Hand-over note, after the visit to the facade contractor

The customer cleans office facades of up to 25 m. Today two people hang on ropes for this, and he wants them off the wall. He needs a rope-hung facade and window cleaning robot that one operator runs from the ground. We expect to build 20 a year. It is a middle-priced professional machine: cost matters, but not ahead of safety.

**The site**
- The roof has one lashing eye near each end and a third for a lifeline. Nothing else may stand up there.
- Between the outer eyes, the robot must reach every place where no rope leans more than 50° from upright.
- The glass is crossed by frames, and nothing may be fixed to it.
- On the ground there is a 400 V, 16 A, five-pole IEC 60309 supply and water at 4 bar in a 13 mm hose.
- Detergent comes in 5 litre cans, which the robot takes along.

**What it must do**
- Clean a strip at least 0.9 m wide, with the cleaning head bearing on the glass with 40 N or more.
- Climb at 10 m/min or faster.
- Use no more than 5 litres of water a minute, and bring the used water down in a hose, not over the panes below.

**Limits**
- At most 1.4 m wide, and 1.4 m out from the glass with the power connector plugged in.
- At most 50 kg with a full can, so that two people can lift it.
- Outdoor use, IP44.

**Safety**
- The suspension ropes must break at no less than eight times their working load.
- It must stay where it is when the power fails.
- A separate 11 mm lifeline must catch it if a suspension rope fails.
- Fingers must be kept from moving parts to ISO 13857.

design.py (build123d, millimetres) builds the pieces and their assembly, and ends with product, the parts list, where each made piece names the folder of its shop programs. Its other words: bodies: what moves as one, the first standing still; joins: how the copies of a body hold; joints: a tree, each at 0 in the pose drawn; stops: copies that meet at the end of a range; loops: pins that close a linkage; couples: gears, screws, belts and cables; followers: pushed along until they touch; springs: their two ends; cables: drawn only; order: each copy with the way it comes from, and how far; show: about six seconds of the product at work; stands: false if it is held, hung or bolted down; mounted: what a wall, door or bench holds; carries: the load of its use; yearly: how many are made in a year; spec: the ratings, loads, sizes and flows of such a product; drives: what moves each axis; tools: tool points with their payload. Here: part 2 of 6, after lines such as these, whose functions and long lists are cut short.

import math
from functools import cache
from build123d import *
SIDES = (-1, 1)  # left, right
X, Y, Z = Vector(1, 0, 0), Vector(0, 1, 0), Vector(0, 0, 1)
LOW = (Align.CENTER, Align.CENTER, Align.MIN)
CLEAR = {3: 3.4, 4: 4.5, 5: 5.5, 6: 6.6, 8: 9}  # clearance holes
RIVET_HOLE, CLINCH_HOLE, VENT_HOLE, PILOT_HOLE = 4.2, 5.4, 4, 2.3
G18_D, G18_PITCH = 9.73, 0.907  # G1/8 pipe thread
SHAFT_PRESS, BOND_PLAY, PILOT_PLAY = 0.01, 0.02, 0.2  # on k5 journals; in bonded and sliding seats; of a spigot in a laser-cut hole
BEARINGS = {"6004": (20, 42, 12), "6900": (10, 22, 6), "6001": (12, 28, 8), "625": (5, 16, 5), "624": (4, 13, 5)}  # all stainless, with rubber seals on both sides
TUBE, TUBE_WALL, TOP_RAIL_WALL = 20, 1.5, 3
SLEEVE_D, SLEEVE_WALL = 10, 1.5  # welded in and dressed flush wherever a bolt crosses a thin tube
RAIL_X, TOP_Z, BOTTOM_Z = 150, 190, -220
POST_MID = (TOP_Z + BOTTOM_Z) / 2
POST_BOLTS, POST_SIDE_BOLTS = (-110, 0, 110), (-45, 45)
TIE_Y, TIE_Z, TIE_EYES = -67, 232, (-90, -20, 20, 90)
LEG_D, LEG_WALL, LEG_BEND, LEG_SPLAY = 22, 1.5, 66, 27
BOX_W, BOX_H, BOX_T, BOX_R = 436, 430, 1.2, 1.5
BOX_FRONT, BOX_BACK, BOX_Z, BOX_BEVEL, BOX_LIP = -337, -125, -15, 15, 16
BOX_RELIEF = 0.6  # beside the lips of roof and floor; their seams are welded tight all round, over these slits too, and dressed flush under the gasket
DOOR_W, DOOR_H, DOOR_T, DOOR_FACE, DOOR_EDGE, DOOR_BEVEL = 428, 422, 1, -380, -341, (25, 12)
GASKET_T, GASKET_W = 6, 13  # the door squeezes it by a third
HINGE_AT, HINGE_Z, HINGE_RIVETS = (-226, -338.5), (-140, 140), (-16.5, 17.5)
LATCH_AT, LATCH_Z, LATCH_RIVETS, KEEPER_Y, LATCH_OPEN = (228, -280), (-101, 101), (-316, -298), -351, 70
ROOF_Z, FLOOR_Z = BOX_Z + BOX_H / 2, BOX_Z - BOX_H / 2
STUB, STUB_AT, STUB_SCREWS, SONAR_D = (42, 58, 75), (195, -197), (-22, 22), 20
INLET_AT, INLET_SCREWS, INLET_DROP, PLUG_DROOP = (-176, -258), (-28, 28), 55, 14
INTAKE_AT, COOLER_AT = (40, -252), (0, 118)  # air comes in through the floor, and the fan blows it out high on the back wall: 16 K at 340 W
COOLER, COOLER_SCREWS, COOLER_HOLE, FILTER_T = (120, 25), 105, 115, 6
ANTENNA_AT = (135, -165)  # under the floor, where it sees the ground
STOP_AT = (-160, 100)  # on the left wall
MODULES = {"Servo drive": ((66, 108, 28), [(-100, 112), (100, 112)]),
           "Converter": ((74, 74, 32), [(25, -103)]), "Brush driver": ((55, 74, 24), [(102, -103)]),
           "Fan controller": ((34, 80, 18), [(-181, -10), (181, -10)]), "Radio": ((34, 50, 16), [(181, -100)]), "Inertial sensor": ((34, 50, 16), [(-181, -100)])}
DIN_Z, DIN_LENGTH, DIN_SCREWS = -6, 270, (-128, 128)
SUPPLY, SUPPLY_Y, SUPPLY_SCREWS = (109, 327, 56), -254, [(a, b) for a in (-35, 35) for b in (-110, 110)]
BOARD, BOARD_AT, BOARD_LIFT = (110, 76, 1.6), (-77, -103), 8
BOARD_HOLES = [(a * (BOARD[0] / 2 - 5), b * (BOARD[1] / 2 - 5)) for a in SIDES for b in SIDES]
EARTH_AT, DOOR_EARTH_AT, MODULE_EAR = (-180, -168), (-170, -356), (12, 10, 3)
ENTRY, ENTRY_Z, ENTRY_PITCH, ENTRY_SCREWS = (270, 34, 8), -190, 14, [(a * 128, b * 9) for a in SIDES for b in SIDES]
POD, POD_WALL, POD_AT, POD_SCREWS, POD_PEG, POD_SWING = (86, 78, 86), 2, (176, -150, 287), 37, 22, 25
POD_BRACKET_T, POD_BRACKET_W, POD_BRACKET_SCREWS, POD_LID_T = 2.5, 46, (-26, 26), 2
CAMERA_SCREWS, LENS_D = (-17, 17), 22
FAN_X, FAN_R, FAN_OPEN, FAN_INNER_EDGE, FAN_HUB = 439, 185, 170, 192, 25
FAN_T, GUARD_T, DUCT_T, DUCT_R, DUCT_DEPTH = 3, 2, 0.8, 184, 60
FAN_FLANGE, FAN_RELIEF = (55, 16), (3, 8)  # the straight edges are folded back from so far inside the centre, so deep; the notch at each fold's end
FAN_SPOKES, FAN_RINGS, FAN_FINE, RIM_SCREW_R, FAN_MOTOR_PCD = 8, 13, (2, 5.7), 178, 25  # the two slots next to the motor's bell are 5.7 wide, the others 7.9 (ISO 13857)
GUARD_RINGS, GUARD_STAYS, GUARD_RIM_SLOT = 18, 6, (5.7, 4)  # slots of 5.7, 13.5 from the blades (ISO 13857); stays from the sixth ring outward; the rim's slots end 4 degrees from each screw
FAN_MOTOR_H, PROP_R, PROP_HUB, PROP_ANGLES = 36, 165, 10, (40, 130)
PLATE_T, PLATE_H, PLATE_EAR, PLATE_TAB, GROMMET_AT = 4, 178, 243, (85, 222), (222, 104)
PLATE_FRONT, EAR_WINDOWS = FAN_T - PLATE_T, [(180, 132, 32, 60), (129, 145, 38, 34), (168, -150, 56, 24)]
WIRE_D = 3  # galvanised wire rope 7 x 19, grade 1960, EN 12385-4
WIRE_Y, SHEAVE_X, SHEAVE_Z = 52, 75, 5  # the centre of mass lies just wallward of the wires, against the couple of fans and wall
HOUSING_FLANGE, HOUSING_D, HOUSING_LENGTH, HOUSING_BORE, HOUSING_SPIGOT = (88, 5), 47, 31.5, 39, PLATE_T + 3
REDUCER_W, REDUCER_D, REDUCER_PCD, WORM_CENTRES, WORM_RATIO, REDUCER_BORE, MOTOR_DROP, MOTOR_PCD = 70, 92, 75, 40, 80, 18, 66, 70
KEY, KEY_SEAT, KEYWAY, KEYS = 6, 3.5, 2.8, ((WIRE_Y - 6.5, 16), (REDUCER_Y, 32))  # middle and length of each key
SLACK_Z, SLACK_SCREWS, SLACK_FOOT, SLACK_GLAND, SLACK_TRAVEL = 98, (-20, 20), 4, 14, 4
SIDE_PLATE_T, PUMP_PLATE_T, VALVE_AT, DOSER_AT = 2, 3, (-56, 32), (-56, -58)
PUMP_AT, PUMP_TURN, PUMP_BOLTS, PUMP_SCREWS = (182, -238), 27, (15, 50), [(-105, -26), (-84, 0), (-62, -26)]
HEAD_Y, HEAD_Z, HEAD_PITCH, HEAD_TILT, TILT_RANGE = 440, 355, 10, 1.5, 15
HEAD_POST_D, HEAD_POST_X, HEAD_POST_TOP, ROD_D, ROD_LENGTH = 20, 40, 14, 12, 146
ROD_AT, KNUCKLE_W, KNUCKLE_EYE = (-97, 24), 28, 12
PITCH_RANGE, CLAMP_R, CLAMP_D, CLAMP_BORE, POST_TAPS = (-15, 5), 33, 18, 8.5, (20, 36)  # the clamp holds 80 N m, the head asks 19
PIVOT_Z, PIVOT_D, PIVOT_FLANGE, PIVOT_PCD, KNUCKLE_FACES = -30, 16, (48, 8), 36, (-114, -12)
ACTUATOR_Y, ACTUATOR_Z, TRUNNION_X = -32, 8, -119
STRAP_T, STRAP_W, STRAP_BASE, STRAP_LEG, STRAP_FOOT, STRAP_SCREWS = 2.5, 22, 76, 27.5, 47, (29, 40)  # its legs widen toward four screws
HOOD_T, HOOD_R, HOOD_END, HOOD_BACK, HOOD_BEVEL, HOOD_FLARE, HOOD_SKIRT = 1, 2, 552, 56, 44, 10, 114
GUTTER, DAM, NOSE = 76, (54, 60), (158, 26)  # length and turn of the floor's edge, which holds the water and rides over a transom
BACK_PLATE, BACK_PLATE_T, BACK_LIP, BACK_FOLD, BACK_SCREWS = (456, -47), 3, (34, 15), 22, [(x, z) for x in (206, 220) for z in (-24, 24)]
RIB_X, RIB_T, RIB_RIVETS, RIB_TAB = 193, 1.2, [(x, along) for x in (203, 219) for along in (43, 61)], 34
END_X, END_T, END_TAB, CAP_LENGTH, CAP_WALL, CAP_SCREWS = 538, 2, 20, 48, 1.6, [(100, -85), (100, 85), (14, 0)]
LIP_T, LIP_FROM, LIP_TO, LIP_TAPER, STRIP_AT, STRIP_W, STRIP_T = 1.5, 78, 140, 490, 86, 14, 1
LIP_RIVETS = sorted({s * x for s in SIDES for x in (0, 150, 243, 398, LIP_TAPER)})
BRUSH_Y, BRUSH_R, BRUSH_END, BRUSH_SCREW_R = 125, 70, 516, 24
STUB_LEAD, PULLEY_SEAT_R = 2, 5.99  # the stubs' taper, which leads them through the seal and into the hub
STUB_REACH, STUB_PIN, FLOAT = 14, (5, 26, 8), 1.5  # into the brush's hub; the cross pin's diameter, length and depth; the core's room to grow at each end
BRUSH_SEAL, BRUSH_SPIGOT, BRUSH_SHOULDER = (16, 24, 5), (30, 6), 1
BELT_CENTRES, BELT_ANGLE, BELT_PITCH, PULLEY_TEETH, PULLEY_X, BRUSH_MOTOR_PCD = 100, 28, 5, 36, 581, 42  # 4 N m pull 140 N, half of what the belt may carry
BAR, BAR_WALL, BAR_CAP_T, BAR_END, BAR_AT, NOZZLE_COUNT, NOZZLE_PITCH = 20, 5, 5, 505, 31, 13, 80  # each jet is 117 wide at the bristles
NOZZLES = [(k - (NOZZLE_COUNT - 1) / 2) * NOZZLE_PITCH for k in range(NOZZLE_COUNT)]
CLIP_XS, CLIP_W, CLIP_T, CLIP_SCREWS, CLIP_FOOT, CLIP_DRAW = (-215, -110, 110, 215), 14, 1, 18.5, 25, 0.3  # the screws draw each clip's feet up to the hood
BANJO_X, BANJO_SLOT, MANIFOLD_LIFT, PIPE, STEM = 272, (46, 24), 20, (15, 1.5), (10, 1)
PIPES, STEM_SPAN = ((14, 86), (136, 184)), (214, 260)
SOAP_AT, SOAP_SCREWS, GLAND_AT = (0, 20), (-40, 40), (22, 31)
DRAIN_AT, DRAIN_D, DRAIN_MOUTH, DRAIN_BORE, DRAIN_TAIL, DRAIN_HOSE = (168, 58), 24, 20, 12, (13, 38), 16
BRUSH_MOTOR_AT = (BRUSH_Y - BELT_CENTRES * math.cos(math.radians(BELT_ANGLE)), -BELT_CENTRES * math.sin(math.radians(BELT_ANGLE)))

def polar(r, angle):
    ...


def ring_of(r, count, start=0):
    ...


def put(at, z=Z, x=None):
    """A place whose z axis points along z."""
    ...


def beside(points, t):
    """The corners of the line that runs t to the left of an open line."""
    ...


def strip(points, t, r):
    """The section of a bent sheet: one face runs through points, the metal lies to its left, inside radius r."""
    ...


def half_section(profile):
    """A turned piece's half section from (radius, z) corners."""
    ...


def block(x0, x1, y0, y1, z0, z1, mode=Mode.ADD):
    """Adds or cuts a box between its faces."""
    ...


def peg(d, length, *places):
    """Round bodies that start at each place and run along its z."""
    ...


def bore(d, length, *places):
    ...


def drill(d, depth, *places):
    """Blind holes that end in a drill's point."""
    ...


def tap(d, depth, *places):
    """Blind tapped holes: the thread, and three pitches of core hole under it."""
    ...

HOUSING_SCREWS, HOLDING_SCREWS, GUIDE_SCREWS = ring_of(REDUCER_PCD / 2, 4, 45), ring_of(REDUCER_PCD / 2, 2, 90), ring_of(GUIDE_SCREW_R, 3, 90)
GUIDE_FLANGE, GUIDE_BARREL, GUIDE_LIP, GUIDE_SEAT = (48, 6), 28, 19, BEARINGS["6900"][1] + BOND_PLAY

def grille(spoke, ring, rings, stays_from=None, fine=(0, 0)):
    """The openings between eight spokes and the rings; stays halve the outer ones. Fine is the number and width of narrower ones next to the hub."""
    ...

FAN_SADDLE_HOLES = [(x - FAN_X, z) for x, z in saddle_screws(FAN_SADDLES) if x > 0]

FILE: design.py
def make_fan_plate():
    start, deep = FAN_FLANGE
    with BuildPart() as plate:
        with BuildSketch(Plane.XZ):
            Circle(FAN_R)
            Rectangle(FAN_INNER_EDGE, 2 * FAN_R, align=(Align.MAX, Align.CENTER))
            with Locations(*[(FAN_RELIEF[0] - start, s * FAN_R) for s in SIDES]):
                Rectangle(FAN_INNER_EDGE, 2 * FAN_RELIEF[1], align=(Align.MAX, Align.CENTER), mode=Mode.SUBTRACT)
            add(grille(8, FAN_T, FAN_RINGS, fine=FAN_FINE), mode=Mode.SUBTRACT)
            for d, spots in ((11, [(0, 0)]), (CLEAR[3], ring_of(FAN_MOTOR_PCD / 2, 4)), (CLEAR[4], ring_of(RIM_SCREW_R, FAN_SPOKES)), (CLEAR[5], FAN_SADDLE_HOLES)):
                with Locations(*spots):
                    Circle(d / 2, mode=Mode.SUBTRACT)
        extrude(amount=-FAN_T)
        for s in SIDES:
            fold = [(deep, s * FAN_R), (0, s * FAN_R), (0, s * (FAN_R - FAN_RELIEF[1] - 1))][::s]
            extrude(Plane.YZ.offset(-start) * strip(fold, FAN_T, FAN_T), FAN_INNER_EDGE - start, dir=-X)
    return plate.part


def make_fan_guard():
    wide, short = GUARD_RIM_SLOT
    with BuildPart() as guard:
        with BuildSketch(Plane.XZ):
            Circle(FAN_R)
            add(grille(4, GUARD_T, GUARD_RINGS, GUARD_STAYS), mode=Mode.SUBTRACT)
            with PolarLocations(0, FAN_SPOKES):
                SlotArc(Edge.make_circle(FAN_OPEN + GUARD_T + wide / 2, start_angle=short, end_angle=360 / FAN_SPOKES - short), wide, mode=Mode.SUBTRACT)
            with Locations(*ring_of(RIM_SCREW_R, FAN_SPOKES)):
                Circle(CLEAR[4] / 2, mode=Mode.SUBTRACT)
        extrude(amount=-GUARD_T)
    return guard.part


DUCT_NOTCH = (10, 12, 15)  # width, depth and angle above the inner spoke of the motor cable's notch
DUCT_GROMMET = (7, 14, 1, 2)  # bore, flange diameter, groove width and flange thickness; the fan plate keeps it in the notch
DUCT_CABLE_Y = FAN_T + DUCT_GROMMET[1] / 2


def make_fan_duct():
    with BuildPart() as duct:  # a rolled strip, butt welded; the notch lies toward -x
        Cylinder(DUCT_R, DUCT_DEPTH, align=LOW)
        Cylinder(DUCT_R - DUCT_T, DUCT_DEPTH, align=LOW, mode=Mode.SUBTRACT)
        block(-DUCT_R - 1, -DUCT_R + 5, -DUCT_NOTCH[0] / 2, DUCT_NOTCH[0] / 2, 0, DUCT_NOTCH[1], Mode.SUBTRACT)
    return duct.part


# ---------------------------------------------------------------- cabinet; x and y as on the robot, z from the cabinet's middle

BOX_PLAN = [(BOX_W / 2 - BOX_LIP, BOX_FRONT), (BOX_W / 2, BOX_FRONT), (BOX_W / 2, BOX_BACK - BOX_BEVEL), (BOX_W / 2 - BOX_BEVEL, BOX_BACK)]
BOX_PLAN += [(-x, y) for x, y in BOX_PLAN[::-1]]
MODULE_SCREWS = [(x, z + s * (size[1] + MODULE_EAR[1]) / 2) for size, spots in MODULES.values() for x, z in spots for s in SIDES]
HINGE_BOX_RIVETS = [(HINGE_AT[1] + HINGE_RIVETS[1], z + s * 15) for z in HINGE_Z for s in SIDES]
HINGE_DOOR_RIVETS = [(HINGE_AT[1] + HINGE_RIVETS[0], z + s * 15) for z in HINGE_Z for s in SIDES]
LATCH_BOX_RIVETS, KEEPER_RIVETS = [(y, z) for z in LATCH_Z for y in LATCH_RIVETS], [(KEEPER_Y, z + s * 6.5) for z in LATCH_Z for s in SIDES]
COOLER_CORNERS = [(a * COOLER_SCREWS / 2, b * COOLER_SCREWS / 2) for a in SIDES for b in SIDES]
COOLER_FEET, INTAKE_FEET = ([(x + a, y + b) for a, b in COOLER_CORNERS] for x, y in (COOLER_AT, INTAKE_AT))


def make_cabinet_shell():
    with BuildPart() as shell:
        extrude(strip(BOX_PLAN, BOX_T, BOX_R), BOX_H / 2 - BOX_T, both=True)
        with BuildSketch(Plane.XZ.offset(-BOX_BACK)):  # the back wall
            with Locations((0, -BOX_Z)):
                for d, spots in ((CLEAR[6], [(s * RAIL_X, POST_MID + z) for s in SIDES for z in POST_BOLTS]),
                                 (CLINCH_HOLE, MODULE_SCREWS), (CLEAR[4], [(x, DIN_Z) for x in DIN_SCREWS] + [(x, ENTRY_Z + z) for x, z in ENTRY_SCREWS] + COOLER_FEET),
                                 (4.2, [(BOARD_AT[0] + a, BOARD_AT[1] + b) for a, b in BOARD_HOLES]), (CLEAR[5], [EARTH_AT]), (COOLER_HOLE, [COOLER_AT])):
                    with Locations(*spots):
                        Circle(d / 2)
                with Locations((0, ENTRY_Z)):
                    RectangleRounded(ENTRY[0] - 28, ENTRY[1] - 16, 4)
        extrude(amount=BOX_T, mode=Mode.SUBTRACT)
        for s, d, spots in ((-1, RIVET_HOLE, HINGE_BOX_RIVETS), (1, RIVET_HOLE, LATCH_BOX_RIVETS), (-1, 22.3, [(STOP_AT[0], STOP_AT[1] - BOX_Z)]),
                            (-1, CLEAR[4], [(SUPPLY_Y + a, b) for a, b in SUPPLY_SCREWS])):
            bore(d, BOX_T, *[put((s * BOX_W / 2, y, z), -X * s) for y, z in spots])
    return shell.part


def cabinet_lid(s):
    """The roof (1) or floor (-1), its outer face on z = 0. It covers the shell's whole rim; the lip on which the gasket lies is folded between its front corners."""
    start, half = BOX_FRONT + BOX_T + BOX_R, BOX_W / 2 - BOX_LIP - BOX_RELIEF
    lip = [(start + 2, 0), (BOX_FRONT, 0), (BOX_FRONT, -s * BOX_LIP)][::s]
    with BuildPart() as lid:
        with BuildSketch() as face:
            Polygon(*BOX_PLAN[1:-1], align=None)
            fillet(face.vertices(), BOX_T + BOX_R)
            with Locations((0, start + BOX_T / 2)):
                Rectangle(2 * (half + BOX_RELIEF), BOX_LIP, align=(Align.CENTER, Align.MAX), mode=Mode.SUBTRACT)
        extrude(amount=-s * BOX_T, dir=Z)
        extrude(Plane.YZ * strip(lip, BOX_T, BOX_R), half, both=True)
    return lid.part


POD_FEET = [(s * POD_AT[0] + a, POD_AT[1]) for s in SIDES for a in POD_BRACKET_SCREWS]
INLET_FEET = [(INLET_AT[0] + a, INLET_AT[1] + b) for a in INLET_SCREWS for b in INLET_SCREWS]
STUB_FEET = [(STUB_AT[0], STUB_AT[1] + b) for b in STUB_SCREWS]


def make_cabinet_roof():
    with BuildPart() as roof:
        add(cabinet_lid(1))
        bore(CLEAR[4], BOX_T, *[put((*p, 0), -Z) for p in POD_FEET])
    return roof.part


def make_cabinet_floor():
    with BuildPart() as floor:
        add(cabinet_lid(-1))
        with BuildSketch():
            for d, spots in ((CLEAR[4], INLET_FEET + INTAKE_FEET), (CLEAR[3], STUB_FEET), (12, [STUB_AT]), (12.3, [ANTENNA_AT]), (COOLER_HOLE, [INTAKE_AT]), (24, [(INLET_AT[0] + 20, INLET_AT[1])])):
                with Locations(*spots):
                    Circle(d / 2)
        extrude(amount=BOX_T, mode=Mode.SUBTRACT)
    return floor.part


DOOR_PLAN = [(-DOOR_W / 2, DOOR_EDGE), (-DOOR_W / 2, DOOR_FACE + DOOR_BEVEL[1]), (DOOR_BEVEL[0] - DOOR_W / 2, DOOR_FACE)]
DOOR_PLAN += [(-x, y) for x, y in DOOR_PLAN[::-1]]


def make_door():
    with BuildPart() as door:  # a channel; its top and bottom are welded on all round
        extrude(strip(DOOR_PLAN, DOOR_T, BOX_R), DOOR_H / 2 - DOOR_T, both=True)
        for s, spots in ((-1, HINGE_DOOR_RIVETS), (1, KEEPER_RIVETS)):
            bore(RIVET_HOLE, DOOR_T, *[put((s * DOOR_W / 2, y, z), -X * s) for y, z in spots])
    return door.part


def make_door_top():
    with BuildPart() as top:
        with BuildSketch() as face:
            Polygon(*DOOR_PLAN, align=None)
            fillet(face.vertices().filter_by(lambda v: v.Y < DOOR_EDGE - 1), DOOR_T + BOX_R)
        extrude(amount=DOOR_T)
    return top.part


def make_door_bottom():
    with BuildPart() as bottom:
        add(make_door_top())
        bore(CLEAR[5], DOOR_T, put((*DOOR_EARTH_AT, 0)))
    return bottom.part


def make_door_gasket():
    with BuildPart() as gasket:
        with BuildSketch(Plane.XZ):
            RectangleRounded(DOOR_W + 3, DOOR_H + 3, 2)
            RectangleRounded(DOOR_W + 3 - 2 * GASKET_W, DOOR_H + 3 - 2 * GASKET_W, 3, mode=Mode.SUBTRACT)
        extrude(amount=GASKET_T)
    return gasket.part


def make_controller_board():
    with BuildPart() as board:
        with BuildSketch():
            RectangleRounded(BOARD[0], BOARD[1], 3)
            with Locations(*BOARD_HOLES):
                Circle(1.6, mode=Mode.SUBTRACT)
        extrude(amount=BOARD[2])
    return board.part


def make_sensor_stub():
    w, d, h = STUB
    with BuildPart() as stub:  # hangs from z = 0; the ground sensor looks out of its end
        with BuildSketch() as plan:
            Rectangle(w, d)
            chamfer(plan.vertices(), 5)
        extrude(amount=-h)
        with BuildSketch() as room:
            Rectangle(w - 2 * POD_WALL, d - 2 * POD_WALL)
            chamfer(room.vertices(), 3.6)
            with Locations(*[(0, b * 1.1) for b in STUB_SCREWS]):
                SlotOverall(14, 9, rotation=90, mode=Mode.SUBTRACT)
        extrude(amount=4 - h, mode=Mode.SUBTRACT)
        bore(SONAR_D + 0.3, 4, put((0, 0, -h)))
        bore(PILOT_HOLE, 12, *[put((0, b, 0), -Z) for b in STUB_SCREWS])
    return stub.part


POD_CORNERS = [(a * POD_SCREWS, b * POD_SCREWS) for a in SIDES for b in SIDES]
POD_BACK = POD[1] - 40


def make_camera_housing():
    w, d, h = POD
    with BuildPart() as pod:  # about its pivot; open toward the wall
        with BuildSketch(Plane.XZ.offset(-POD_BACK)):
            RectangleRounded(w, h, 4)
        extrude(amount=d)
        chamfer(pod.edges().group_by(Axis.Y)[0], 1.5)
        with BuildSketch(Plane.XZ.offset(-POD_BACK)):
            Rectangle(w - 2 * POD_WALL, h - 2 * POD_WALL)
            with Locations(*[(a * 1.03, b * 1.03) for a, b in POD_CORNERS]):
                RectangleRounded(10, 10, 3, mode=Mode.SUBTRACT)
        extrude(amount=d - POD_WALL, mode=Mode.SUBTRACT)
        for s in SIDES:  # ribs for the pivot's inserts and the stop screw
            block(s * (w / 2 - 11), s * (w / 2 - 1), POD_BACK - d + 1, 8, -POD_PEG - 5, 7)
            bore(5.92, 12, put((s * w / 2, 0, 0), -X * s))
            bore(PILOT_HOLE, 12, put((s * w / 2, 0, -POD_PEG), -X * s))
        bore(PILOT_HOLE, 12, *[put((a, POD_BACK, b), -Y) for a, b in POD_CORNERS])
        bore(7, POD_WALL + 1, put((0, -22, -h / 2)))  # cable
    return pod.part


def make_camera_lid():
    with BuildPart() as lid:
        with BuildSketch(Plane.XZ):
            RectangleRounded(POD[0], POD[2], 4)
            Circle(LENS_D / 2 + 0.2, mode=Mode.SUBTRACT)
            with Locations(*POD_CORNERS, *[(a, 0) for a in CAMERA_SCREWS]):
                Circle(CLEAR[3] / 2, mode=Mode.SUBTRACT)
        extrude(amount=-POD_LID_T)
    return lid.part


def make_camera_bracket():
    t, half, drop = POD_BRACKET_T, POD[0] / 2 + POD_BRACKET_T, POD_AT[2] - ROOF_Z
    with BuildPart() as bracket:  # about the housing's pivot
        extrude(Plane.XZ * strip([(-half, 12), (-half, -drop), (half, -drop), (half, 12)], t, t), POD_BRACKET_W / 2, both=True)
        with BuildSketch(Plane.YZ):
            Circle(12)
            Polygon((-POD_BRACKET_W / 2, -drop), (POD_BRACKET_W / 2, -drop), (POD_BRACKET_W / 2, 14 - drop), (12, 0), (-12, 0), (-POD_BRACKET_W / 2, 14 - drop), align=None)
            Circle(5.3 / 2, mode=Mode.SUBTRACT)
            SlotArc(Edge.make_circle(POD_PEG, start_angle=-90 - POD_SWING, end_angle=-90 + POD_SWING), 3.2, mode=Mode.SUBTRACT)
        extrude(amount=half, both=True, mode=Mode.INTERSECT)
        bore(CLEAR[4], t, *[put((a, 0, -drop)) for a in POD_BRACKET_SCREWS])
    return bracket.part


# ---------------------------------------------------------------- plumbing carriers

SIDE_BOLTS = [(y, POST_MID + z) for y in (BOX_BACK + TUBE / 2, PLATE_FRONT - TUBE / 2) for z in POST_SIDE_BOLTS]
SIDE_SCREWS = [(y, z + s * 16) for y, z in (VALVE_AT, DOSER_AT) for s in SIDES]
PUMP_FEET = [tuple(Vector(PUMP_AT) + Vector(a, -b).rotate(Axis.Z, -PUMP_TURN))[:2] for a, b in PUMP_SCREWS]


def make_side_plate():
    with BuildPart() as plate:
        with BuildSketch(Plane.YZ):
            with Locations(((BOX_BACK + PLATE_FRONT) / 2, POST_MID)):
                RectangleRounded(PLATE_FRONT - BOX_BACK - 2, 142, 6)
            for d, spots in ((CLEAR[6], SIDE_BOLTS), (CLEAR[4], SIDE_SCREWS)):
                with Locations(*spots):
                    Circle(d / 2, mode=Mode.SUBTRACT)
        extrude(amount=SIDE_PLATE_T)
    return plate.part


def make_pump_plate():
    with BuildPart() as plate:
        with BuildSketch(Plane.XZ) as face:
            Polygon((5, BOTTOM_Z - 10), (156, BOTTOM_Z - 10), (156, -176), (100, -150), (5, -205), align=None)
            fillet(face.vertices(), 6)
            for d, spots in ((CLEAR[6], [(x, BOTTOM_Z) for x in PUMP_BOLTS]), (CLEAR[4], PUMP_FEET)):
                with Locations(*spots):
                    Circle(d / 2, mode=Mode.SUBTRACT)
        extrude(amount=-PUMP_PLATE_T)
    return plate.part


# ---------------------------------------------------------------- head

HEAD_POST_LENGTH = HEAD_Z + HEAD_POST_TOP - TOP_Z - TUBE / 2


def make_head_post():
    r, top = HEAD_POST_D / 2, HEAD_POST_LENGTH
    with BuildPart() as post:
        revolve(half_section([(0, 0), (r - 0.5, 0), (r, 0.5), (r, top - 1), (r - 1, top), (0, top)]))
        tap(8, POST_TAPS[0], Location())
        tap(5, POST_TAPS[1], put((0, 0, top), -Z))
        drill(CLEAR[5], HEAD_POST_TOP + ROD_D / 2 + 1, put((0, 0, top), -Z))
        bore(ROD_D, HEAD_POST_D, *[put((-r, 0, top - HEAD_POST_TOP - drop), X) for drop in (0, CLAMP_R)])
    return post.part


ROD_R = ROD_D / 2 - 0.025


def make_cross_rod():
    end = ROD_LENGTH / 2
    with BuildPart() as rod:
        revolve(half_section([(0, -end), (ROD_R - 1, -end), (ROD_R, 1 - end), (ROD_R, end - 1), (ROD_R - 1, end), (0, end)]))
        bore(CLEAR[5], ROD_D, *[put((-ROD_D / 2, 0, s * HEAD_POST_X), X) for s in SIDES])
    return rod.part


CLAMP_BODY, CLAMP_END = HEAD_POST_X - HEAD_POST_D / 2 - 0.2, HEAD_POST_X + HEAD_POST_D / 2 + 0.3


def make_clamp_sleeve():
    start, inside = KNUCKLE_W / 2, CLAMP_BORE / 2
    with BuildPart() as sleeve:  # slides in a post, so that the bolt squeezes the knuckle and nothing else; z is from the robot's middle
        revolve(half_section([(inside, start), (CLAMP_D / 2, start), (CLAMP_D / 2, CLAMP_BODY), (ROD_R, CLAMP_BODY), (ROD_R, CLAMP_END - 0.3), (ROD_R - 0.3, CLAMP_END), (inside, CLAMP_END)]))
    return sleeve.part


KNUCKLE_STEP, KNUCKLE_PIN, KNUCKLE_TOP = ACTUATOR_Y - 7, 15, ROD_AT[1] + KNUCKLE_EYE
KNUCKLE_OUTLINE = [(KNUCKLE_FACES[0], PIVOT_Z - 15), (KNUCKLE_FACES[1], PIVOT_Z - 15), (KNUCKLE_FACES[1], PIVOT_Z + 15), (KNUCKLE_STEP, PIVOT_Z + 15, 6.5), (KNUCKLE_STEP, ACTUATOR_Z + 10),
                   (-85, KNUCKLE_TOP), (KNUCKLE_FACES[0] + 8, KNUCKLE_TOP), (KNUCKLE_FACES[0], KNUCKLE_TOP - 8)]
KNUCKLE_WINDOW = (-70, 3, 22)
SLOT_PLAY = math.degrees((CLAMP_BORE - 8) / 2 / CLAMP_R)
PITCH_SLOT = [-90 - HEAD_PITCH - end + s * SLOT_PLAY for s, end in zip((1, -1), PITCH_RANGE[::-1])]  # its ends, in degrees about the rod


def make_knuckle():
    with BuildPart() as knuckle:  # swings on the cross rod; the clamp bolt crosses its slot, and the head's pivot runs through its foot
        with BuildSketch(Plane.YZ) as side:
            Polygon(*[p[:2] for p in KNUCKLE_OUTLINE], align=None)
            for y, z, r in (p for p in KNUCKLE_OUTLINE if len(p) > 2):
                fillet(side.vertices().sort_by_distance((y, z, 0))[0], r)
            for y, z, d in ((*ROD_AT, ROD_D), KNUCKLE_WINDOW):
                with Locations((y, z)):
                    Circle(d / 2, mode=Mode.SUBTRACT)
            with Locations(ROD_AT):
                SlotArc(Edge.make_circle(CLAMP_R, start_angle=PITCH_SLOT[0], end_angle=PITCH_SLOT[1]), CLAMP_BORE, mode=Mode.SUBTRACT)
        extrude(amount=KNUCKLE_W / 2, both=True)
        bore(PIVOT_D + 2, KNUCKLE_FACES[1] - KNUCKLE_FACES[0], put((0, KNUCKLE_FACES[1], PIVOT_Z), -Y))
        bore(8 + BOND_PLAY, KNUCKLE_PIN + 0.5, put((0, KNUCKLE_STEP, ACTUATOR_Z), -Y))
        drill(7.8, KNUCKLE_PIN + 1, put((0, KNUCKLE_STEP, ACTUATOR_Z), -Y))
    return knuckle.part


PIVOT_SHOULDER = -BACK_PLATE_T - KNUCKLE_FACES[0] + 1.2
PIVOT_LENGTH, PIVOT_R, PIVOT_PILOT, PIVOT_BORE = PIVOT_SHOULDER + 20, PIVOT_D / 2 - 0.02, BACK_PLATE_T - PILOT_PLAY, (9, 80)


def make_head_pivot():
    flange, thick = PIVOT_FLANGE
    with BuildPart() as pivot:  # its spigot sits in the back plate; M12 end for the lock nut
        revolve(half_section([(0, -PIVOT_PILOT), (PIVOT_D / 2, -PIVOT_PILOT), (PIVOT_D / 2, 0), (flange / 2, 0), (flange / 2, thick), (PIVOT_R, thick),
                              (PIVOT_R, PIVOT_SHOULDER - 0.5), (PIVOT_R - 0.5, PIVOT_SHOULDER), (6, PIVOT_SHOULDER),
                              (6, PIVOT_SHOULDER + 2), (4.8, PIVOT_SHOULDER + 2), (4.8, PIVOT_SHOULDER + 5), (6, PIVOT_SHOULDER + 5), (6, PIVOT_LENGTH - 1.2), (4.8, PIVOT_LENGTH), (0, PIVOT_LENGTH)]))
        bore(5, thick, *[put((*p, 0)) for p in ring_of(PIVOT_PCD / 2, 4, 45)])
        drill(*PIVOT_BORE, put((0, 0, -PIVOT_PILOT)))
    return pivot.part


STRAP_TOP = 2 * (ACTUATOR_Y + BACK_PLATE_T)
STRAP_FEET = [(a * STRAP_SCREWS[0], b * STRAP_SCREWS[1]) for a in SIDES for b in SIDES]


def make_actuator_strap():
    top, leg, foot, t = STRAP_TOP, STRAP_LEG, STRAP_FOOT, STRAP_T
    half = [(STRAP_BASE / 2, 0), (STRAP_BASE / 2, -5 * t), (STRAP_W / 2, top + 4 * t), (STRAP_W / 2, top - t)]
    with BuildPart() as strap:  # stands on y = 0; the actuator's outer trunnion goes right through its crown
        extrude(Plane.YZ * strip([(0, -foot), (0, -leg), (top, -leg), (top, leg), (0, leg), (0, foot)], t, t), STRAP_BASE / 2, both=True)
        with BuildSketch():
            Polygon(*half[::-1], *[(-x, y) for x, y in half], align=None)
        extrude(amount=foot, both=True, mode=Mode.INTERSECT)
        bore(8.3, t, put((0, top, 0), -Y))
        bore(CLEAR[5], t, *[put((x, 0, z), -Y) for x, z in STRAP_FEET])
    return strap.part


HOOD_CREASE = (HOOD_BEVEL, HOOD_BACK + HOOD_BEVEL)
SKIRT_EDGE, GUTTER_CREASE = (tuple(Vector(HOOD_CREASE) + Vector(polar(along, HOOD_FLARE)))[:2] for along in (HOOD_SKIRT, GUTTER))
END_HALF = [(NOSE[0], 0), NOSE, tuple(Vector(GUTTER_CREASE) + Vector(polar(DAM[0], HOOD_FLARE - DAM[1])))[:2], GUTTER_CREASE, HOOD_CREASE, (0, HOOD_BACK)]
END_LINE = END_HALF + [(y, -z) for y, z in END_HALF[::-1]]  # the ends stay behind the bristles until the head is pitched 36 degrees
HOOD_LINE = [SKIRT_EDGE, *END_LINE[4:-2]]


def on_facet(start, angle, up, x, along, lift):
    (a, b), (c, d) = polar(1, angle), polar(1, angle + 90)
    return put((x, start[0] + a * along + c * lift, up * (start[1] + b * along + d * lift)), (0, c, up * d), X)


def on_skirt(up, x, along, lift=0):
    """A place on the hood's top (1) or bottom (-1) facet, z outward."""
    return on_facet(HOOD_CREASE, HOOD_FLARE, up, x, along, lift)


def on_bevel(up, x, along, lift=0):
    """A place on the hood's upper (1) or lower (-1) slanted facet, z outward."""
    return on_facet((0, HOOD_BACK), 45, up, x, along, lift)


FLIP = Rot(180, 0, 0)
RIB_RIVET_PLACES = [on_skirt(up, s * x, along) for up in SIDES for s in SIDES for x, along in RIB_RIVETS]
CLIP_LOWER, CLIP_UPPER = ([on_bevel(1, x, BAR_AT + s * CLIP_SCREWS) for x in CLIP_XS] for s in SIDES)
END_TABS = [put((0, 0, 0), -Y, X), *[on_skirt(up, 0, GUTTER / 2) for up in SIDES]]
BACK_HOLES = [(CLEAR[4], [(s * x, z) for s in SIDES for x, z in BACK_SCREWS]), (CLEAR[5], [(x, PIVOT_Z + z) for x, z in ring_of(PIVOT_PCD / 2, 4, 45)]),
              (CLEAR[5], [(TRUNNION_X + x, ACTUATOR_Z + z) for x, z in STRAP_FEET])]


def make_hood():
    plate = END_X - END_T
    with BuildPart() as hood:  # one blank; each end plate's tabs rest in three notches, and its seam is welded tight round the gutter
        extrude(Plane.YZ * strip(HOOD_LINE, HOOD_T, HOOD_R), HOOD_END, both=True)
        for s in SIDES:
            with BuildSketch(Plane(on_skirt(1, 0, 0))):
                Polygon(*[(s * LIP_TAPER, HOOD_SKIRT), (s * plate, GUTTER), (s * HOOD_END, GUTTER), (s * HOOD_END, HOOD_SKIRT)][::s], align=None)
            with BuildSketch(Plane(on_bevel(1, s * BANJO_X, BAR_AT))):  # the banjo passes clear, and seals on the spray bar
                SlotOverall(*BANJO_SLOT)
            with BuildSketch(*[Plane(Pos(s * HOOD_END, 0, 0) * p) for p in END_TABS]):
                Rectangle(2 * (HOOD_END - plate), END_TAB + 2 * PILOT_PLAY)
            extrude(amount=-HOOD_T, mode=Mode.SUBTRACT)
        for d, spots in BACK_HOLES:
            bore(d, HOOD_T, *[put((x, 0, z), Y) for x, z in spots])
        for d, places in ((RIVET_HOLE, RIB_RIVET_PLACES + [on_skirt(1, x, STRIP_AT) for x in LIP_RIVETS]), (10.2, [on_skirt(1, *SOAP_AT)]),
                          (CLEAR[4], [on_skirt(1, x, SOAP_AT[1]) for x in SOAP_SCREWS] + CLIP_LOWER + CLIP_UPPER), (DRAIN_D + 0.3, [on_skirt(-1, *DRAIN_AT)]), (12.3, [on_bevel(-1, *GLAND_AT)])):
            bore(d, HOOD_T, *[p * FLIP for p in places])
    return hood.part


def make_back_plate():
    (length, low), (start, lip), t = BACK_PLATE, BACK_LIP, BACK_PLATE_T
    high = HOOD_BACK - 2 * t
    with BuildPart() as plate:  # its upper edge is folded onto the hood's slanted facet, its lower edge out on each side of the pivot
        with BuildSketch(Plane.XZ):
            with Locations((0, high)):
                Rectangle(length, high - low - 2 * t, align=(Align.CENTER, Align.MAX))
            with Locations((0, PIVOT_Z)):
                Circle(PIVOT_FLANGE[0] / 2)
        extrude(amount=t)
        extrude(Plane.YZ * strip([(0, high - 1), (0, HOOD_BACK), tuple(on_bevel(1, 0, BACK_FOLD).position)[1:]], t, t), length / 2, both=True)
        for s in SIDES:
            extrude(Plane.YZ.offset(s * start) * strip([(-lip, low), (0, low), (0, low + 2 * t + 1)], t, t), length / 2 - start, dir=X * s)
        for d, spots in (*BACK_HOLES, (8.3, [(TRUNNION_X, ACTUATOR_Z)]), (PIVOT_D + PILOT_PLAY, [(0, PIVOT_Z)])):
            bore(d, t, *[put((x, 0, z), -Y) for x, z in spots])
        bore(CLEAR[4], t, *CLIP_LOWER)
    return plate.part


def make_hood_rib():
    inset = HOOD_T + 2 * RIB_T
    spot = lambda along: tuple(on_skirt(1, 0, along, -inset).position)[1:]
    half = [(inset, 31), (inset + 9, 31), (spot(34)[0], spot(34)[1] - 9), spot(34), spot(GUTTER - 4), (spot(GUTTER - 4)[0], 60)]
    tab = [(-1 - 2 * RIB_T, 0), (0, 0), (0, RIB_TAB)]
    with BuildPart() as rib:  # the web stands on x = 0, three tabs lie against the hood
        with BuildSketch(Plane.YZ):
            Polygon(*half, *[(y, -z) for y, z in half[::-1]], align=None)
            with Locations((BRUSH_Y, 0)):
                Circle(BRUSH_R + 6, mode=Mode.SUBTRACT)
        extrude(amount=RIB_T)
        for place, width in ((put((0, HOOD_T, 0), -Y), 60), *[(on_skirt(up, 0, 53, -HOOD_T), 34) for up in SIDES]):
            outward = Plane(place).z_dir
            extrude(Plane(place.position, x_dir=outward, z_dir=outward.cross(X)) * strip(tab, RIB_T, RIB_T), width / 2, both=True)
        bore(CLINCH_HOLE, RIB_T, *[put((x - RIB_X, HOOD_T, z), Y) for x, z in BACK_SCREWS])
        bore(RIVET_HOLE, RIB_T, *[on_skirt(up, x - RIB_X, along, -HOOD_T) * FLIP for up in SIDES for x, along in RIB_RIVETS])
    return rib.part


BRUSH_SCREWS = [(BRUSH_Y + y, z) for y, z in ring_of(BRUSH_SCREW_R, 3, 180)]
BRUSH_MOTOR_SCREWS = [(BRUSH_MOTOR_AT[0] + y, BRUSH_MOTOR_AT[1] + z) for y, z in ring_of(BRUSH_MOTOR_PCD / 2, 4, BELT_ANGLE + 45)]


def end_plate(motor):
    with BuildPart() as plate:
        with BuildSketch(Plane.YZ) as face:
            Polygon(*beside(END_LINE, HOOD_T)[1:-1], align=None)
            fillet(face.vertices(), HOOD_R)
            with Locations((BRUSH_Y, 0)):
                Circle((BRUSH_SPIGOT[0] + PILOT_PLAY) / 2, mode=Mode.SUBTRACT)
            with Locations(*BRUSH_SCREWS, *CAP_SCREWS):
                Circle(CLINCH_HOLE / 2, mode=Mode.SUBTRACT)
            if motor:  # slots, to tension the belt
                with Locations(BRUSH_MOTOR_AT):
                    SlotCenterToCenter(3, 26.4, BELT_ANGLE, mode=Mode.SUBTRACT)
                with Locations(*BRUSH_MOTOR_SCREWS):
                    SlotCenterToCenter(3, CLEAR[5], BELT_ANGLE, mode=Mode.SUBTRACT)
        extrude(amount=END_T / 2, both=True)
        with Locations(*END_TABS):
            Box(END_T, END_TAB, 2 * HOOD_T, align=(Align.CENTER, Align.CENTER, Align.MAX))
    return plate.part


def make_idle_end_plate():
    return end_plate(False)


def make_drive_end_plate():
    return end_plate(True)

def make_end_cap():
    play = 0.3
    outer, inner = (beside(END_LINE, -off)[1:-1] for off in (play + CAP_WALL, play))
    rim = Plane((0, 0, 0), x_dir=Y, z_dir=Z)
    with BuildPart() as cap:  # slides over the hood's end from z = 0, and shuts in the belt
        with BuildSketch(rim) as face:
            Polygon(*outer, align=None)
            fillet(face.vertices(), 4)
        extrude(amount=CAP_LENGTH)
        chamfer(cap.edges().group_by(Axis.Z)[-1], 1.2)
        with BuildSketch(rim):
            Polygon(*inner, align=None)
        extrude(amount=CAP_LENGTH - CAP_WALL, mode=Mode.SUBTRACT)
        add(peg(11, CAP_LENGTH - 1, *[Location(rim) * Pos(*p) for p in CAP_SCREWS]))
        bore(CLEAR[4], CAP_LENGTH, *[Location(rim) * Pos(*p) for p in CAP_SCREWS])
    return cap.part


def make_splash_lip():
    end = END_X - 0.5
    half = [(end - 38, LIP_FROM), (end, 4), (end, GUTTER + 4), (LIP_TAPER, HOOD_SKIRT + 6), (380, LIP_TO - 8), (180, LIP_TO)]
    with BuildPart() as lip:  # y runs from the hood's crease toward the wall
        with BuildSketch():
            Polygon(*half, *[(-x, y) for x, y in half[::-1]], align=None)
            with Locations(*[(x, STRIP_AT) for x in LIP_RIVETS]):
                Circle(RIVET_HOLE / 2, mode=Mode.SUBTRACT)
        extrude(amount=LIP_T / 2, both=True)
    return lip.part


def make_clamp_strip():
    with BuildPart() as clamp:
        with BuildSketch():
            RectangleRounded(2 * LIP_RIVETS[-1] + 20, STRIP_W, 2)
            with Locations(*[(x, 0) for x in LIP_RIVETS]):
                Circle(RIVET_HOLE / 2, mode=Mode.SUBTRACT)
        extrude(amount=STRIP_T)
    return clamp.part


BRUSH_HOUSING = (63, 3, 35, BRUSH_SHOULDER + BEARINGS["6001"][2] + 1)  # flange and its thickness, barrel, length


def make_brush_housing():
    (flange, thick, barrel, length), (pilot, reach), seat, seal = BRUSH_HOUSING, BRUSH_SPIGOT, (BEARINGS["6001"][1] + BOND_PLAY) / 2, BRUSH_SEAL[1] / 2
    with BuildPart() as housing:  # a lip seal in its spigot, a 6001 bearing bonded in behind it
        revolve(half_section([(seal + 0.5, -reach), (pilot / 2 - 0.5, -reach), (pilot / 2, 0.5 - reach), (pilot / 2, 0), (flange / 2, 0), (flange / 2, thick), (barrel / 2, thick), (barrel / 2, length),
                              (seat + 0.4, length), (seat, length - 0.4), (seat, BRUSH_SHOULDER), (seal, BRUSH_SHOULDER), (seal, 0.5 - reach)]))
        bore(CLEAR[4], thick, *[put((*p, 0)) for p in ring_of(BRUSH_SCREW_R, 3, 180)])
    return housing.part


STUB_START, STUB_COLLAR, STUB_R = BRUSH_END - STUB_REACH, END_X + BRUSH_SHOULDER, BRUSH_SEAL[0] / 2
STUB_SEAT = STUB_COLLAR + BEARINGS["6001"][2]


def brush_stub(*end):
    """A shaft that stays in its bearing and drives the brush by a cross pin; z is from the head's middle."""
    journal = 6 + SHAFT_PRESS / 2
    with BuildPart() as stub:
        revolve(half_section([(0, STUB_START), (STUB_R - 0.8, STUB_START), (STUB_R, STUB_START + STUB_LEAD), (STUB_R, STUB_COLLAR), (journal, STUB_COLLAR), (journal, STUB_SEAT), *end]))
        bore(STUB_PIN[0], 2 * STUB_R, put((0, -STUB_R, BRUSH_END - STUB_PIN[2]), Y))
    return stub.part


def make_idle_stub():
    return brush_stub((5.5, STUB_SEAT + 1), (0, STUB_SEAT + 1))


def make_drive_stub():
    key = parallel_key(*PULLEY_KEY)
    with BuildPart() as stub:  # the pulley's seat is under the bearing's size
        add(brush_stub((PULLEY_SEAT_R, STUB_SEAT + 0.5), (PULLEY_SEAT_R, PULLEY_X - 0.5), (5.5, PULLEY_X), (0, PULLEY_X)))
        add(key.moved(key_seat(PULLEY_X)), mode=Mode.SUBTRACT)
    return stub.part


def make_spray_bar():
    with BuildPart() as bar:  # G1/8 ports: two inlets on top, the nozzles beneath; detergent joins the water by an M5 port at each inlet
        with BuildSketch(Plane.YZ):
            Rectangle(BAR, BAR)
            Rectangle(BAR - 2 * BAR_WALL, BAR - 2 * BAR_WALL, mode=Mode.SUBTRACT)
        extrude(amount=BAR_END, both=True)
        bore(G18_D, BAR / 2, *[put((s * BANJO_X, 0, 0)) for s in SIDES], *[put((x, 0, 0), -Z) for x in NOZZLES])
        bore(5, BAR / 2, *[put((s * BANJO_X, 0, 0), Y) for s in SIDES])
    return bar.part


def make_bar_clip():
    half = [(CLIP_FOOT, -CLIP_DRAW), (BAR / 2 + CLIP_T, -CLIP_DRAW), (BAR / 2 + CLIP_T, -BAR)]
    with BuildPart() as clip:  # hangs from the hood's inside at z = 0, and presses the spray bar against it
        extrude(Plane.YZ * strip(half + [(-y, z) for y, z in half[::-1]], CLIP_T, CLIP_T), CLIP_W / 2, both=True)
        bore(CLINCH_HOLE, CLIP_T, *[put((0, s * CLIP_SCREWS, -CLIP_DRAW), -Z) for s in SIDES])
    return clip.part


def make_spray_bar_cap():
    with BuildPart() as cap:
        with BuildSketch():
            Rectangle(BAR, BAR)
        extrude(amount=BAR_CAP_T)
    return cap.part


def plain_tube(d, wall, length):
    with BuildPart() as tube:
        Cylinder(d / 2, length, align=LOW)
        Cylinder(d / 2 - wall, length, align=LOW, mode=Mode.SUBTRACT)
    return tube.part


def make_frame_sleeve():
    return plain_tube(SLEEVE_D, SLEEVE_WALL, TUBE)


def make_bow_sleeve():
    return plain_tube(SLEEVE_D, SLEEVE_WALL, LEG_D)


def make_long_pipe():
    return plain_tube(*PIPE, PIPES[0][1] - PIPES[0][0])


def make_short_pipe():
    return plain_tube(*PIPE, PIPES[1][1] - PIPES[1][0])


def make_stem_tube():
    return plain_tube(*STEM, STEM_SPAN[1] - STEM_SPAN[0])


# ---------------------------------------------------------------- standard parts

HEADS = {"ISO7380": {3: (5.7, 1.65, 2), 4: (7.6, 2.2, 2.5), 5: (9.5, 2.75, 3), 6: (10.5, 3.3, 4)}, "ISO4762": {3: (5.5, 3, 2.5), 4: (7, 4, 3), 5: (8.5, 5, 4), 6: (10, 6, 5), 8: (13, 8, 6)}}
NUTS = {4: (7, 3.2, 5), 5: (8, 4.7, 6.2), 6: (10, 5.2, 7), 8: (13, 6.8, 9.2), 12: (18, 10.8, 14.4)}  # across flats, hexagon, overall


def hexagon(flats, z0, z1, mode=Mode.ADD):
    corners = [(*p, z0) for p in ring_of(flats / math.sqrt(3), 6)]
    add(Solid.extrude(Face(Wire.make_polygon(corners)), (0, 0, z1 - z0)), mode=mode)


def lathed(*profile):
    with BuildPart() as part:
        revolve(half_section(profile))
    return part.part


def sleeve(inside, outside, z0, z1):
    return lathed((inside / 2, z0), (outside / 2, z0), (outside / 2, z1), (inside / 2, z1))


@cache
def screw(kind, d, length):
    head, high, key = HEADS[kind][d]
    crown = [(head / 2, 0.15 * high), (0.45 * head, 0.4 * high), (0.2 * head + 0.4, high)] if kind == "ISO7380" else [(head / 2, 0.9 * high), (0.45 * head, high)]
    with BuildPart() as part:
        add(lathed((0, -length), (0.38 * d, -length), (d / 2, 0.12 * d - length), (d / 2, 0), (head / 2, 0), *crown, (0, high)))
        hexagon(key, 0.45 * high, high, Mode.SUBTRACT)
    return part.part


@cache
def tapping_screw(length):
    with BuildPart() as part:
        add(lathed((0, -length), (0.3, -length), (1.45, 2.3 - length), (1.45, 0), (2.75, 0), (2.75, 1.4), (1.8, 2.4), (0, 2.4)))
        block(-1.4, 1.4, -0.35, 0.35, 1.2, 2.4, Mode.SUBTRACT)
        block(-0.35, 0.35, -1.4, 1.4, 1.2, 2.4, Mode.SUBTRACT)
    return part.part


@cache
def hexagon_nut(d, flats, high, overall=0):
    with BuildPart() as nut:
        hexagon(flats, 0, high)
        if overall:  # nylon insert
            add(lathed((0, high), (0.47 * flats, high), (0.4 * flats, overall), (0, overall)))
        bore(d, max(high, overall), Location())
    return nut.part


def lock_nut(d):
    return hexagon_nut(d, *NUTS[d])


@cache
def shoulder_screw(length):
    with BuildPart() as part:  # 8 mm shoulder from z = 0 up, M6 below
        add(lathed((0, -11), (3, -11), (3, 0), (3.98, 0), (3.98, length), (6.5, length), (6.5, length + 5.5), (0, length + 5.5)))
        hexagon(4, length + 2.5, length + 5.5, Mode.SUBTRACT)
    return part.part


@cache
def blind_rivet(grip):
    return lathed((1.2, 1.7), (2.7, 1.4), (4.2, 0.6), (4.2, 0), (2, 0), (2, -grip), (2.9, -grip), (2.9, -grip - 1.6), (2.15, -grip - 4), (0, -grip - 4), (0, 0.5), (1.2, 0.5))


@cache
def bearing_ring(size, outer):
    d, outside, wide = BEARINGS[size]
    race = d + 0.32 * (outside - d)
    return sleeve(race + 0.3, outside, 0, wide) if outer else sleeve(d, race, 0, wide)


def flanged_bush(d, outside, flange, length):
    return lathed((d / 2, 1), (flange / 2, 1), (flange / 2, 0), (outside / 2, 0), (outside / 2, 1 - length), (d / 2, 1 - length))


def parallel_key(length, size=KEY):
    with BuildPart() as key:
        with BuildSketch():
            SlotOverall(length, size)
        extrude(amount=size)
    return key.part


def clinch_nut():
    return lathed((2, -0.9), (CLINCH_HOLE / 2, -0.9), (CLINCH_HOLE / 2, 0), (3.95, 0), (3.95, 2), (2, 2))


def cable_gland():
    with BuildPart() as gland:
        add(lathed((0, -8), (6, -8), (6, 0), (6, 5), (8.3, 5), (8.3, 17), (6, 22), (0, 22)))
        hexagon(15, 0, 3)
        bore(6.7, 30, put((0, 0, -8)))
    return gland.part


def grommet():
    return lathed((4.5, -3), (7.5, -3), (8.8, 0), (8, 0), (8, PLATE_T), (10.5, PLATE_T), (9.5, PLATE_T + 2), (4.5, PLATE_T + 2))


def duct_grommet():
    cable, flange, groove, thick = DUCT_GROMMET
    half = [(DUCT_NOTCH[0] / 2, groove / 2), (flange / 2, groove / 2), (flange / 2, groove / 2 + thick), (cable / 2, groove / 2 + thick)]
    return lathed(*half, *[(r, -z) for r, z in half[::-1]])


def tube_plug(wall):
    with BuildPart() as plug:
        block(-TUBE / 2, TUBE / 2, -TUBE / 2, TUBE / 2, 0, 3)
        chamfer(plug.edges().group_by(Axis.Z)[-1], 1)
        inside = TUBE / 2 - wall + 0.04  # over its ribs
        block(-inside, inside, -inside, inside, -11, 0)
    return plug.part


def dowel(d, length):
    return lathed((0, 0), (d / 2 - 0.5, 0), (d / 2, 0.5), (d / 2, length - 0.5), (d / 2 - 0.5, length), (0, length))


def skid_cap():
    inside = LEG_D / 2 - LEG_WALL + 0.04  # over its ribs
    return lathed((0, -12), (inside, -12), (inside, 0), (LEG_D / 2, 0), (LEG_D / 2, 3), (8, 6), (3.5, 7), (3.5, 5), (0, 5))


def rod_cap():
    r = ROD_R - 0.02
    return lathed((0, 0), (r, 0), (r, -8), (7.2, -8), (7.2, 0.6), (6.3, 1.5), (0, 1.5))


def eye_bolt():
    high = TIE_Z - TOP_Z - TUBE / 2
    with BuildPart() as bolt:
        add(lathed((0, -30), (3, -30), (3, 0), (6, 0), (6, 2), (3.5, 4), (3.5, high - 8), (0, high - 8)))
        add(lathed((4.1, -3.5), (12, -3.5), (14, -1.5), (14, 1.5), (12, 3.5), (4.1, 3.5)).moved(put((0, 0, high), X)))
    return bolt.part


def sensor_grommet():
    return lathed((3, -1.5), (6.5, -1.5), (6.5, 0), (6, 0), (6, BOX_T), (8, BOX_T), (8, BOX_T + 2), (3, BOX_T + 2))


def ring_terminal():
    with BuildPart() as lug:  # its barrel points along x
        add(peg(10, 0.8, Location()) + peg(5.6, 9, put((8, 0, 2.8), X)))
        block(0, 10, -2, 2, 0, 0.8)
        bore(5.3, 0.8, Location())
        bore(4.1, 7, put((10, 0, 2.8), X))
    return lug.part


def thumb_screw():
    with BuildPart() as knob:
        add(lathed((0, -10), (2.5, -10), (2.5, 0), (6, 0), (6, 3), (11, 3), (11, 10), (10, 11), (0, 11)))
        bore(3, 12, *[put((*p, 0)) for p in ring_of(11.5, 12)])
    return knob.part



WHEEL_R = WORM_CENTRES - 7.5


def reducer_case():
    half = REDUCER_W / 2
    with BuildPart() as case:  # output along z; the motor hangs toward -y
        add(peg(REDUCER_D, REDUCER_W, put((0, 0, -half))))
        block(-WORM_CENTRES - 25, -WORM_CENTRES + 25, 10 - MOTOR_DROP, 52, -26, 26)
        block(-WORM_CENTRES - 30, -WORM_CENTRES + 30, -MOTOR_DROP, 10 - MOTOR_DROP, -30, 30)
        for z in (-22, -16, 13, 19):  # cooling fins
            block(REDUCER_D / 2 - 10, REDUCER_D / 2, -REDUCER_D / 2, REDUCER_D / 2, z, z + 3, Mode.SUBTRACT)
        bore(2 * WHEEL_R + 2, 22, put((0, 0, -11)))
        bore(HOUSING_D, HOUSING_SPIGOT - PLATE_T + 0.5, *[put((0, 0, s * half), -Z * s) for s in SIDES])
        bore(28.2, REDUCER_W, put((0, 0, -half)))
        for d, start, end in ((22.2, 0, 33.1), (14.4, 0, 112), (22.2, 98.9, 112)):  # the worm's bearings
            bore(d, end - start, put((-WORM_CENTRES, start - MOTOR_DROP, 0), Y))
        bore(50, 3.5, put((-WORM_CENTRES, -MOTOR_DROP, 0), Y))
        bore(6, 12, *[put((*p, s * half), -Z * s) for s in SIDES for p in HOUSING_SCREWS])
        bore(5, 10, *[put((a - WORM_CENTRES, -MOTOR_DROP, b), Y) for a, b in ring_of(MOTOR_PCD / 2, 4, 45)])
    return case.part


def reducer_wheel():
    half = REDUCER_W / 2
    with BuildPart() as wheel:
        add(lathed((REDUCER_BORE / 2, -half), (14, -half), (14, -10.9), (WHEEL_R, -10.9), (WHEEL_R, 10.9), (14, 10.9), (14, half), (REDUCER_BORE / 2, half)))
        block(0, REDUCER_BORE / 2 + KEYWAY, -KEY / 2, KEY / 2, -half, half, Mode.SUBTRACT)
    return wheel.part


def reducer_worm():
    with BuildPart() as worm:  # along z from the motor's flange
        add(lathed((7, 4), (11, 4), (11, 33), (7, 33), (7, 99), (11, 99), (11, 111.9), (0, 111.9), (0, 31), (7, 31)))
        block(0, 9.3, -2.5, 2.5, 4, 31, Mode.SUBTRACT)
    return worm.part


def hoist_motor_stator():
    with BuildPart() as stator:  # 60 flange, 50 spigot, 70 bolt circle
        block(-30, 30, -30, 30, -8, 0)
        with BuildSketch():
            Rectangle(60, 60)
            with Locations(*ring_of(MOTOR_PCD / 2 + 4, 4, 45)):
                Circle(10, mode=Mode.SUBTRACT)
        extrude(amount=-92)
        add(peg(49.96, 3, Location()))
        block(-11, 11, -44, -30, -62, -36)  # power plug
        bore(CLEAR[5], 8, *[put((*p, -8)) for p in ring_of(MOTOR_PCD / 2, 4, 45)])
        bore(31, 64, put((0, 0, -78)))
        bore(14.2, 100, put((0, 0, -92)))
    return stator.part


def hoist_motor_rotor():
    with BuildPart() as rotor:
        add(lathed((0, -138), (4, -138), (4, -122), (7, -122), (7, -77.9), (15, -77.9), (15, -14.1), (7, -14.1), (7, 30), (0, 30)))
        block(0, 9, -2.5, 2.5, 8, 28)
    return rotor.part


def hoist_motor_brake():
    return lathed((7.1, -92), (28, -92), (28, -97), (26, -97), (26, -102), (28, -102), (28, -122), (7.1, -122))


def hoist_motor_encoder():
    with BuildPart() as encoder:
        add(lathed((4.1, -122), (27, -122), (27, -138), (24, -142), (0, -142), (0, -138.2), (4.1, -138.2)))
        block(-9, 9, -40, -20, -140, -124)  # plug of encoder and brake
    return encoder.part


def angle_sensor():
    pilot, flange = BEARINGS["6900"][1] / 2 - 0.03, GUIDE_FLANGE[0] / 2
    with BuildPart() as sensor:
        add(lathed((0, 4.5), (7.5, 4.5), (7.5, -2.5), (pilot - 0.4, -2.5), (pilot, -2.1), (pilot, 0), (flange, 0), (flange, 4), (12.5, 4), (12.5, 13), (0, 13)))
        bore(CLEAR[4], 4, *[put((x, -y, 0)) for x, y in GUIDE_SCREWS])
    return sensor.part


SLACK_HIGH, SLACK_ROLLER = 26, WIRE_Y - WIRE_D / 2 - FAN_T - 6


def slack_switch():
    with BuildPart() as switch:  # stands on the plate, and its gland goes through it
        block(-10, 10, -14, 14, 0, SLACK_HIGH)
        block(-6, 6, SLACK_SCREWS[0] - 5, SLACK_SCREWS[1] + 5, 0, SLACK_FOOT)
        add(peg(SLACK_GLAND, 10, put((0, 0, 0), -Z)))
        bore(12.1, SLACK_TRAVEL + 4, put((0, 0, 7)))
        bore(9.1, SLACK_HIGH, put((0, 0, 7)))
        bore(CLEAR[4], SLACK_FOOT, *[put((0, y, 0)) for y in SLACK_SCREWS])
    return switch.part


def slack_plunger():
    with BuildPart() as plunger:  # the taut wire holds it in against the switch's spring
        add(lathed((0, 8), (6, 8), (6, 11), (4.5, 11), (4.5, SLACK_ROLLER - 8), (0, SLACK_ROLLER - 8)))
        block(-9, 9, -4.6, 4.6, SLACK_ROLLER - 10, SLACK_ROLLER + 4)
        block(-7.1, 7.1, -5, 5, SLACK_ROLLER - 7, SLACK_ROLLER + 4, Mode.SUBTRACT)
        add(peg(4, 18, put((-9, 0, SLACK_ROLLER), X)))
    return plunger.part


def angle_magnet():
    with BuildPart() as magnet:
        add(lathed((0, -8), (2.5, -8), (2.5, 0), (6.5, 0), (6.5, 2), (0, 2)))
        hexagon(11, 2, 7)
    return magnet.part


def fan_motor_stator():
    with BuildPart() as stator:
        add(lathed((3.1, 0), (22, 0), (24, 2), (24, 7), (20.5, 7), (20.5, 31), (3.1, 31)))
        bore(3, 6, *[put((*p, 0)) for p in ring_of(FAN_MOTOR_PCD / 2, 4)])
    return stator.part


def fan_motor_bell():
    top = FAN_MOTOR_H
    return lathed((0, -2), (4.5, -2), (4.5, -0.1), (3, -0.1), (3, 31.1), (21, 31.1), (21, 7.5), (FAN_HUB, 7.5), (FAN_HUB, top - 4), (11, top), (3, top), (3, top + 19), (0, top + 19))


PROP_ROWS = [(8, 15, 6), (30, 22, 4.5), (60, 30, 3.2), (95, 29, 2.4), (130, 23, 1.8), (155, 15, 1.2), (PROP_R, 6, 0.8)]  # radius, chord, thickness
AEROFOIL = [(-0.5, -0.1), (0.5, -0.1), (0.5, 0.1), (0.15, 0.5), (-0.15, 0.5), (-0.5, 0.1)]
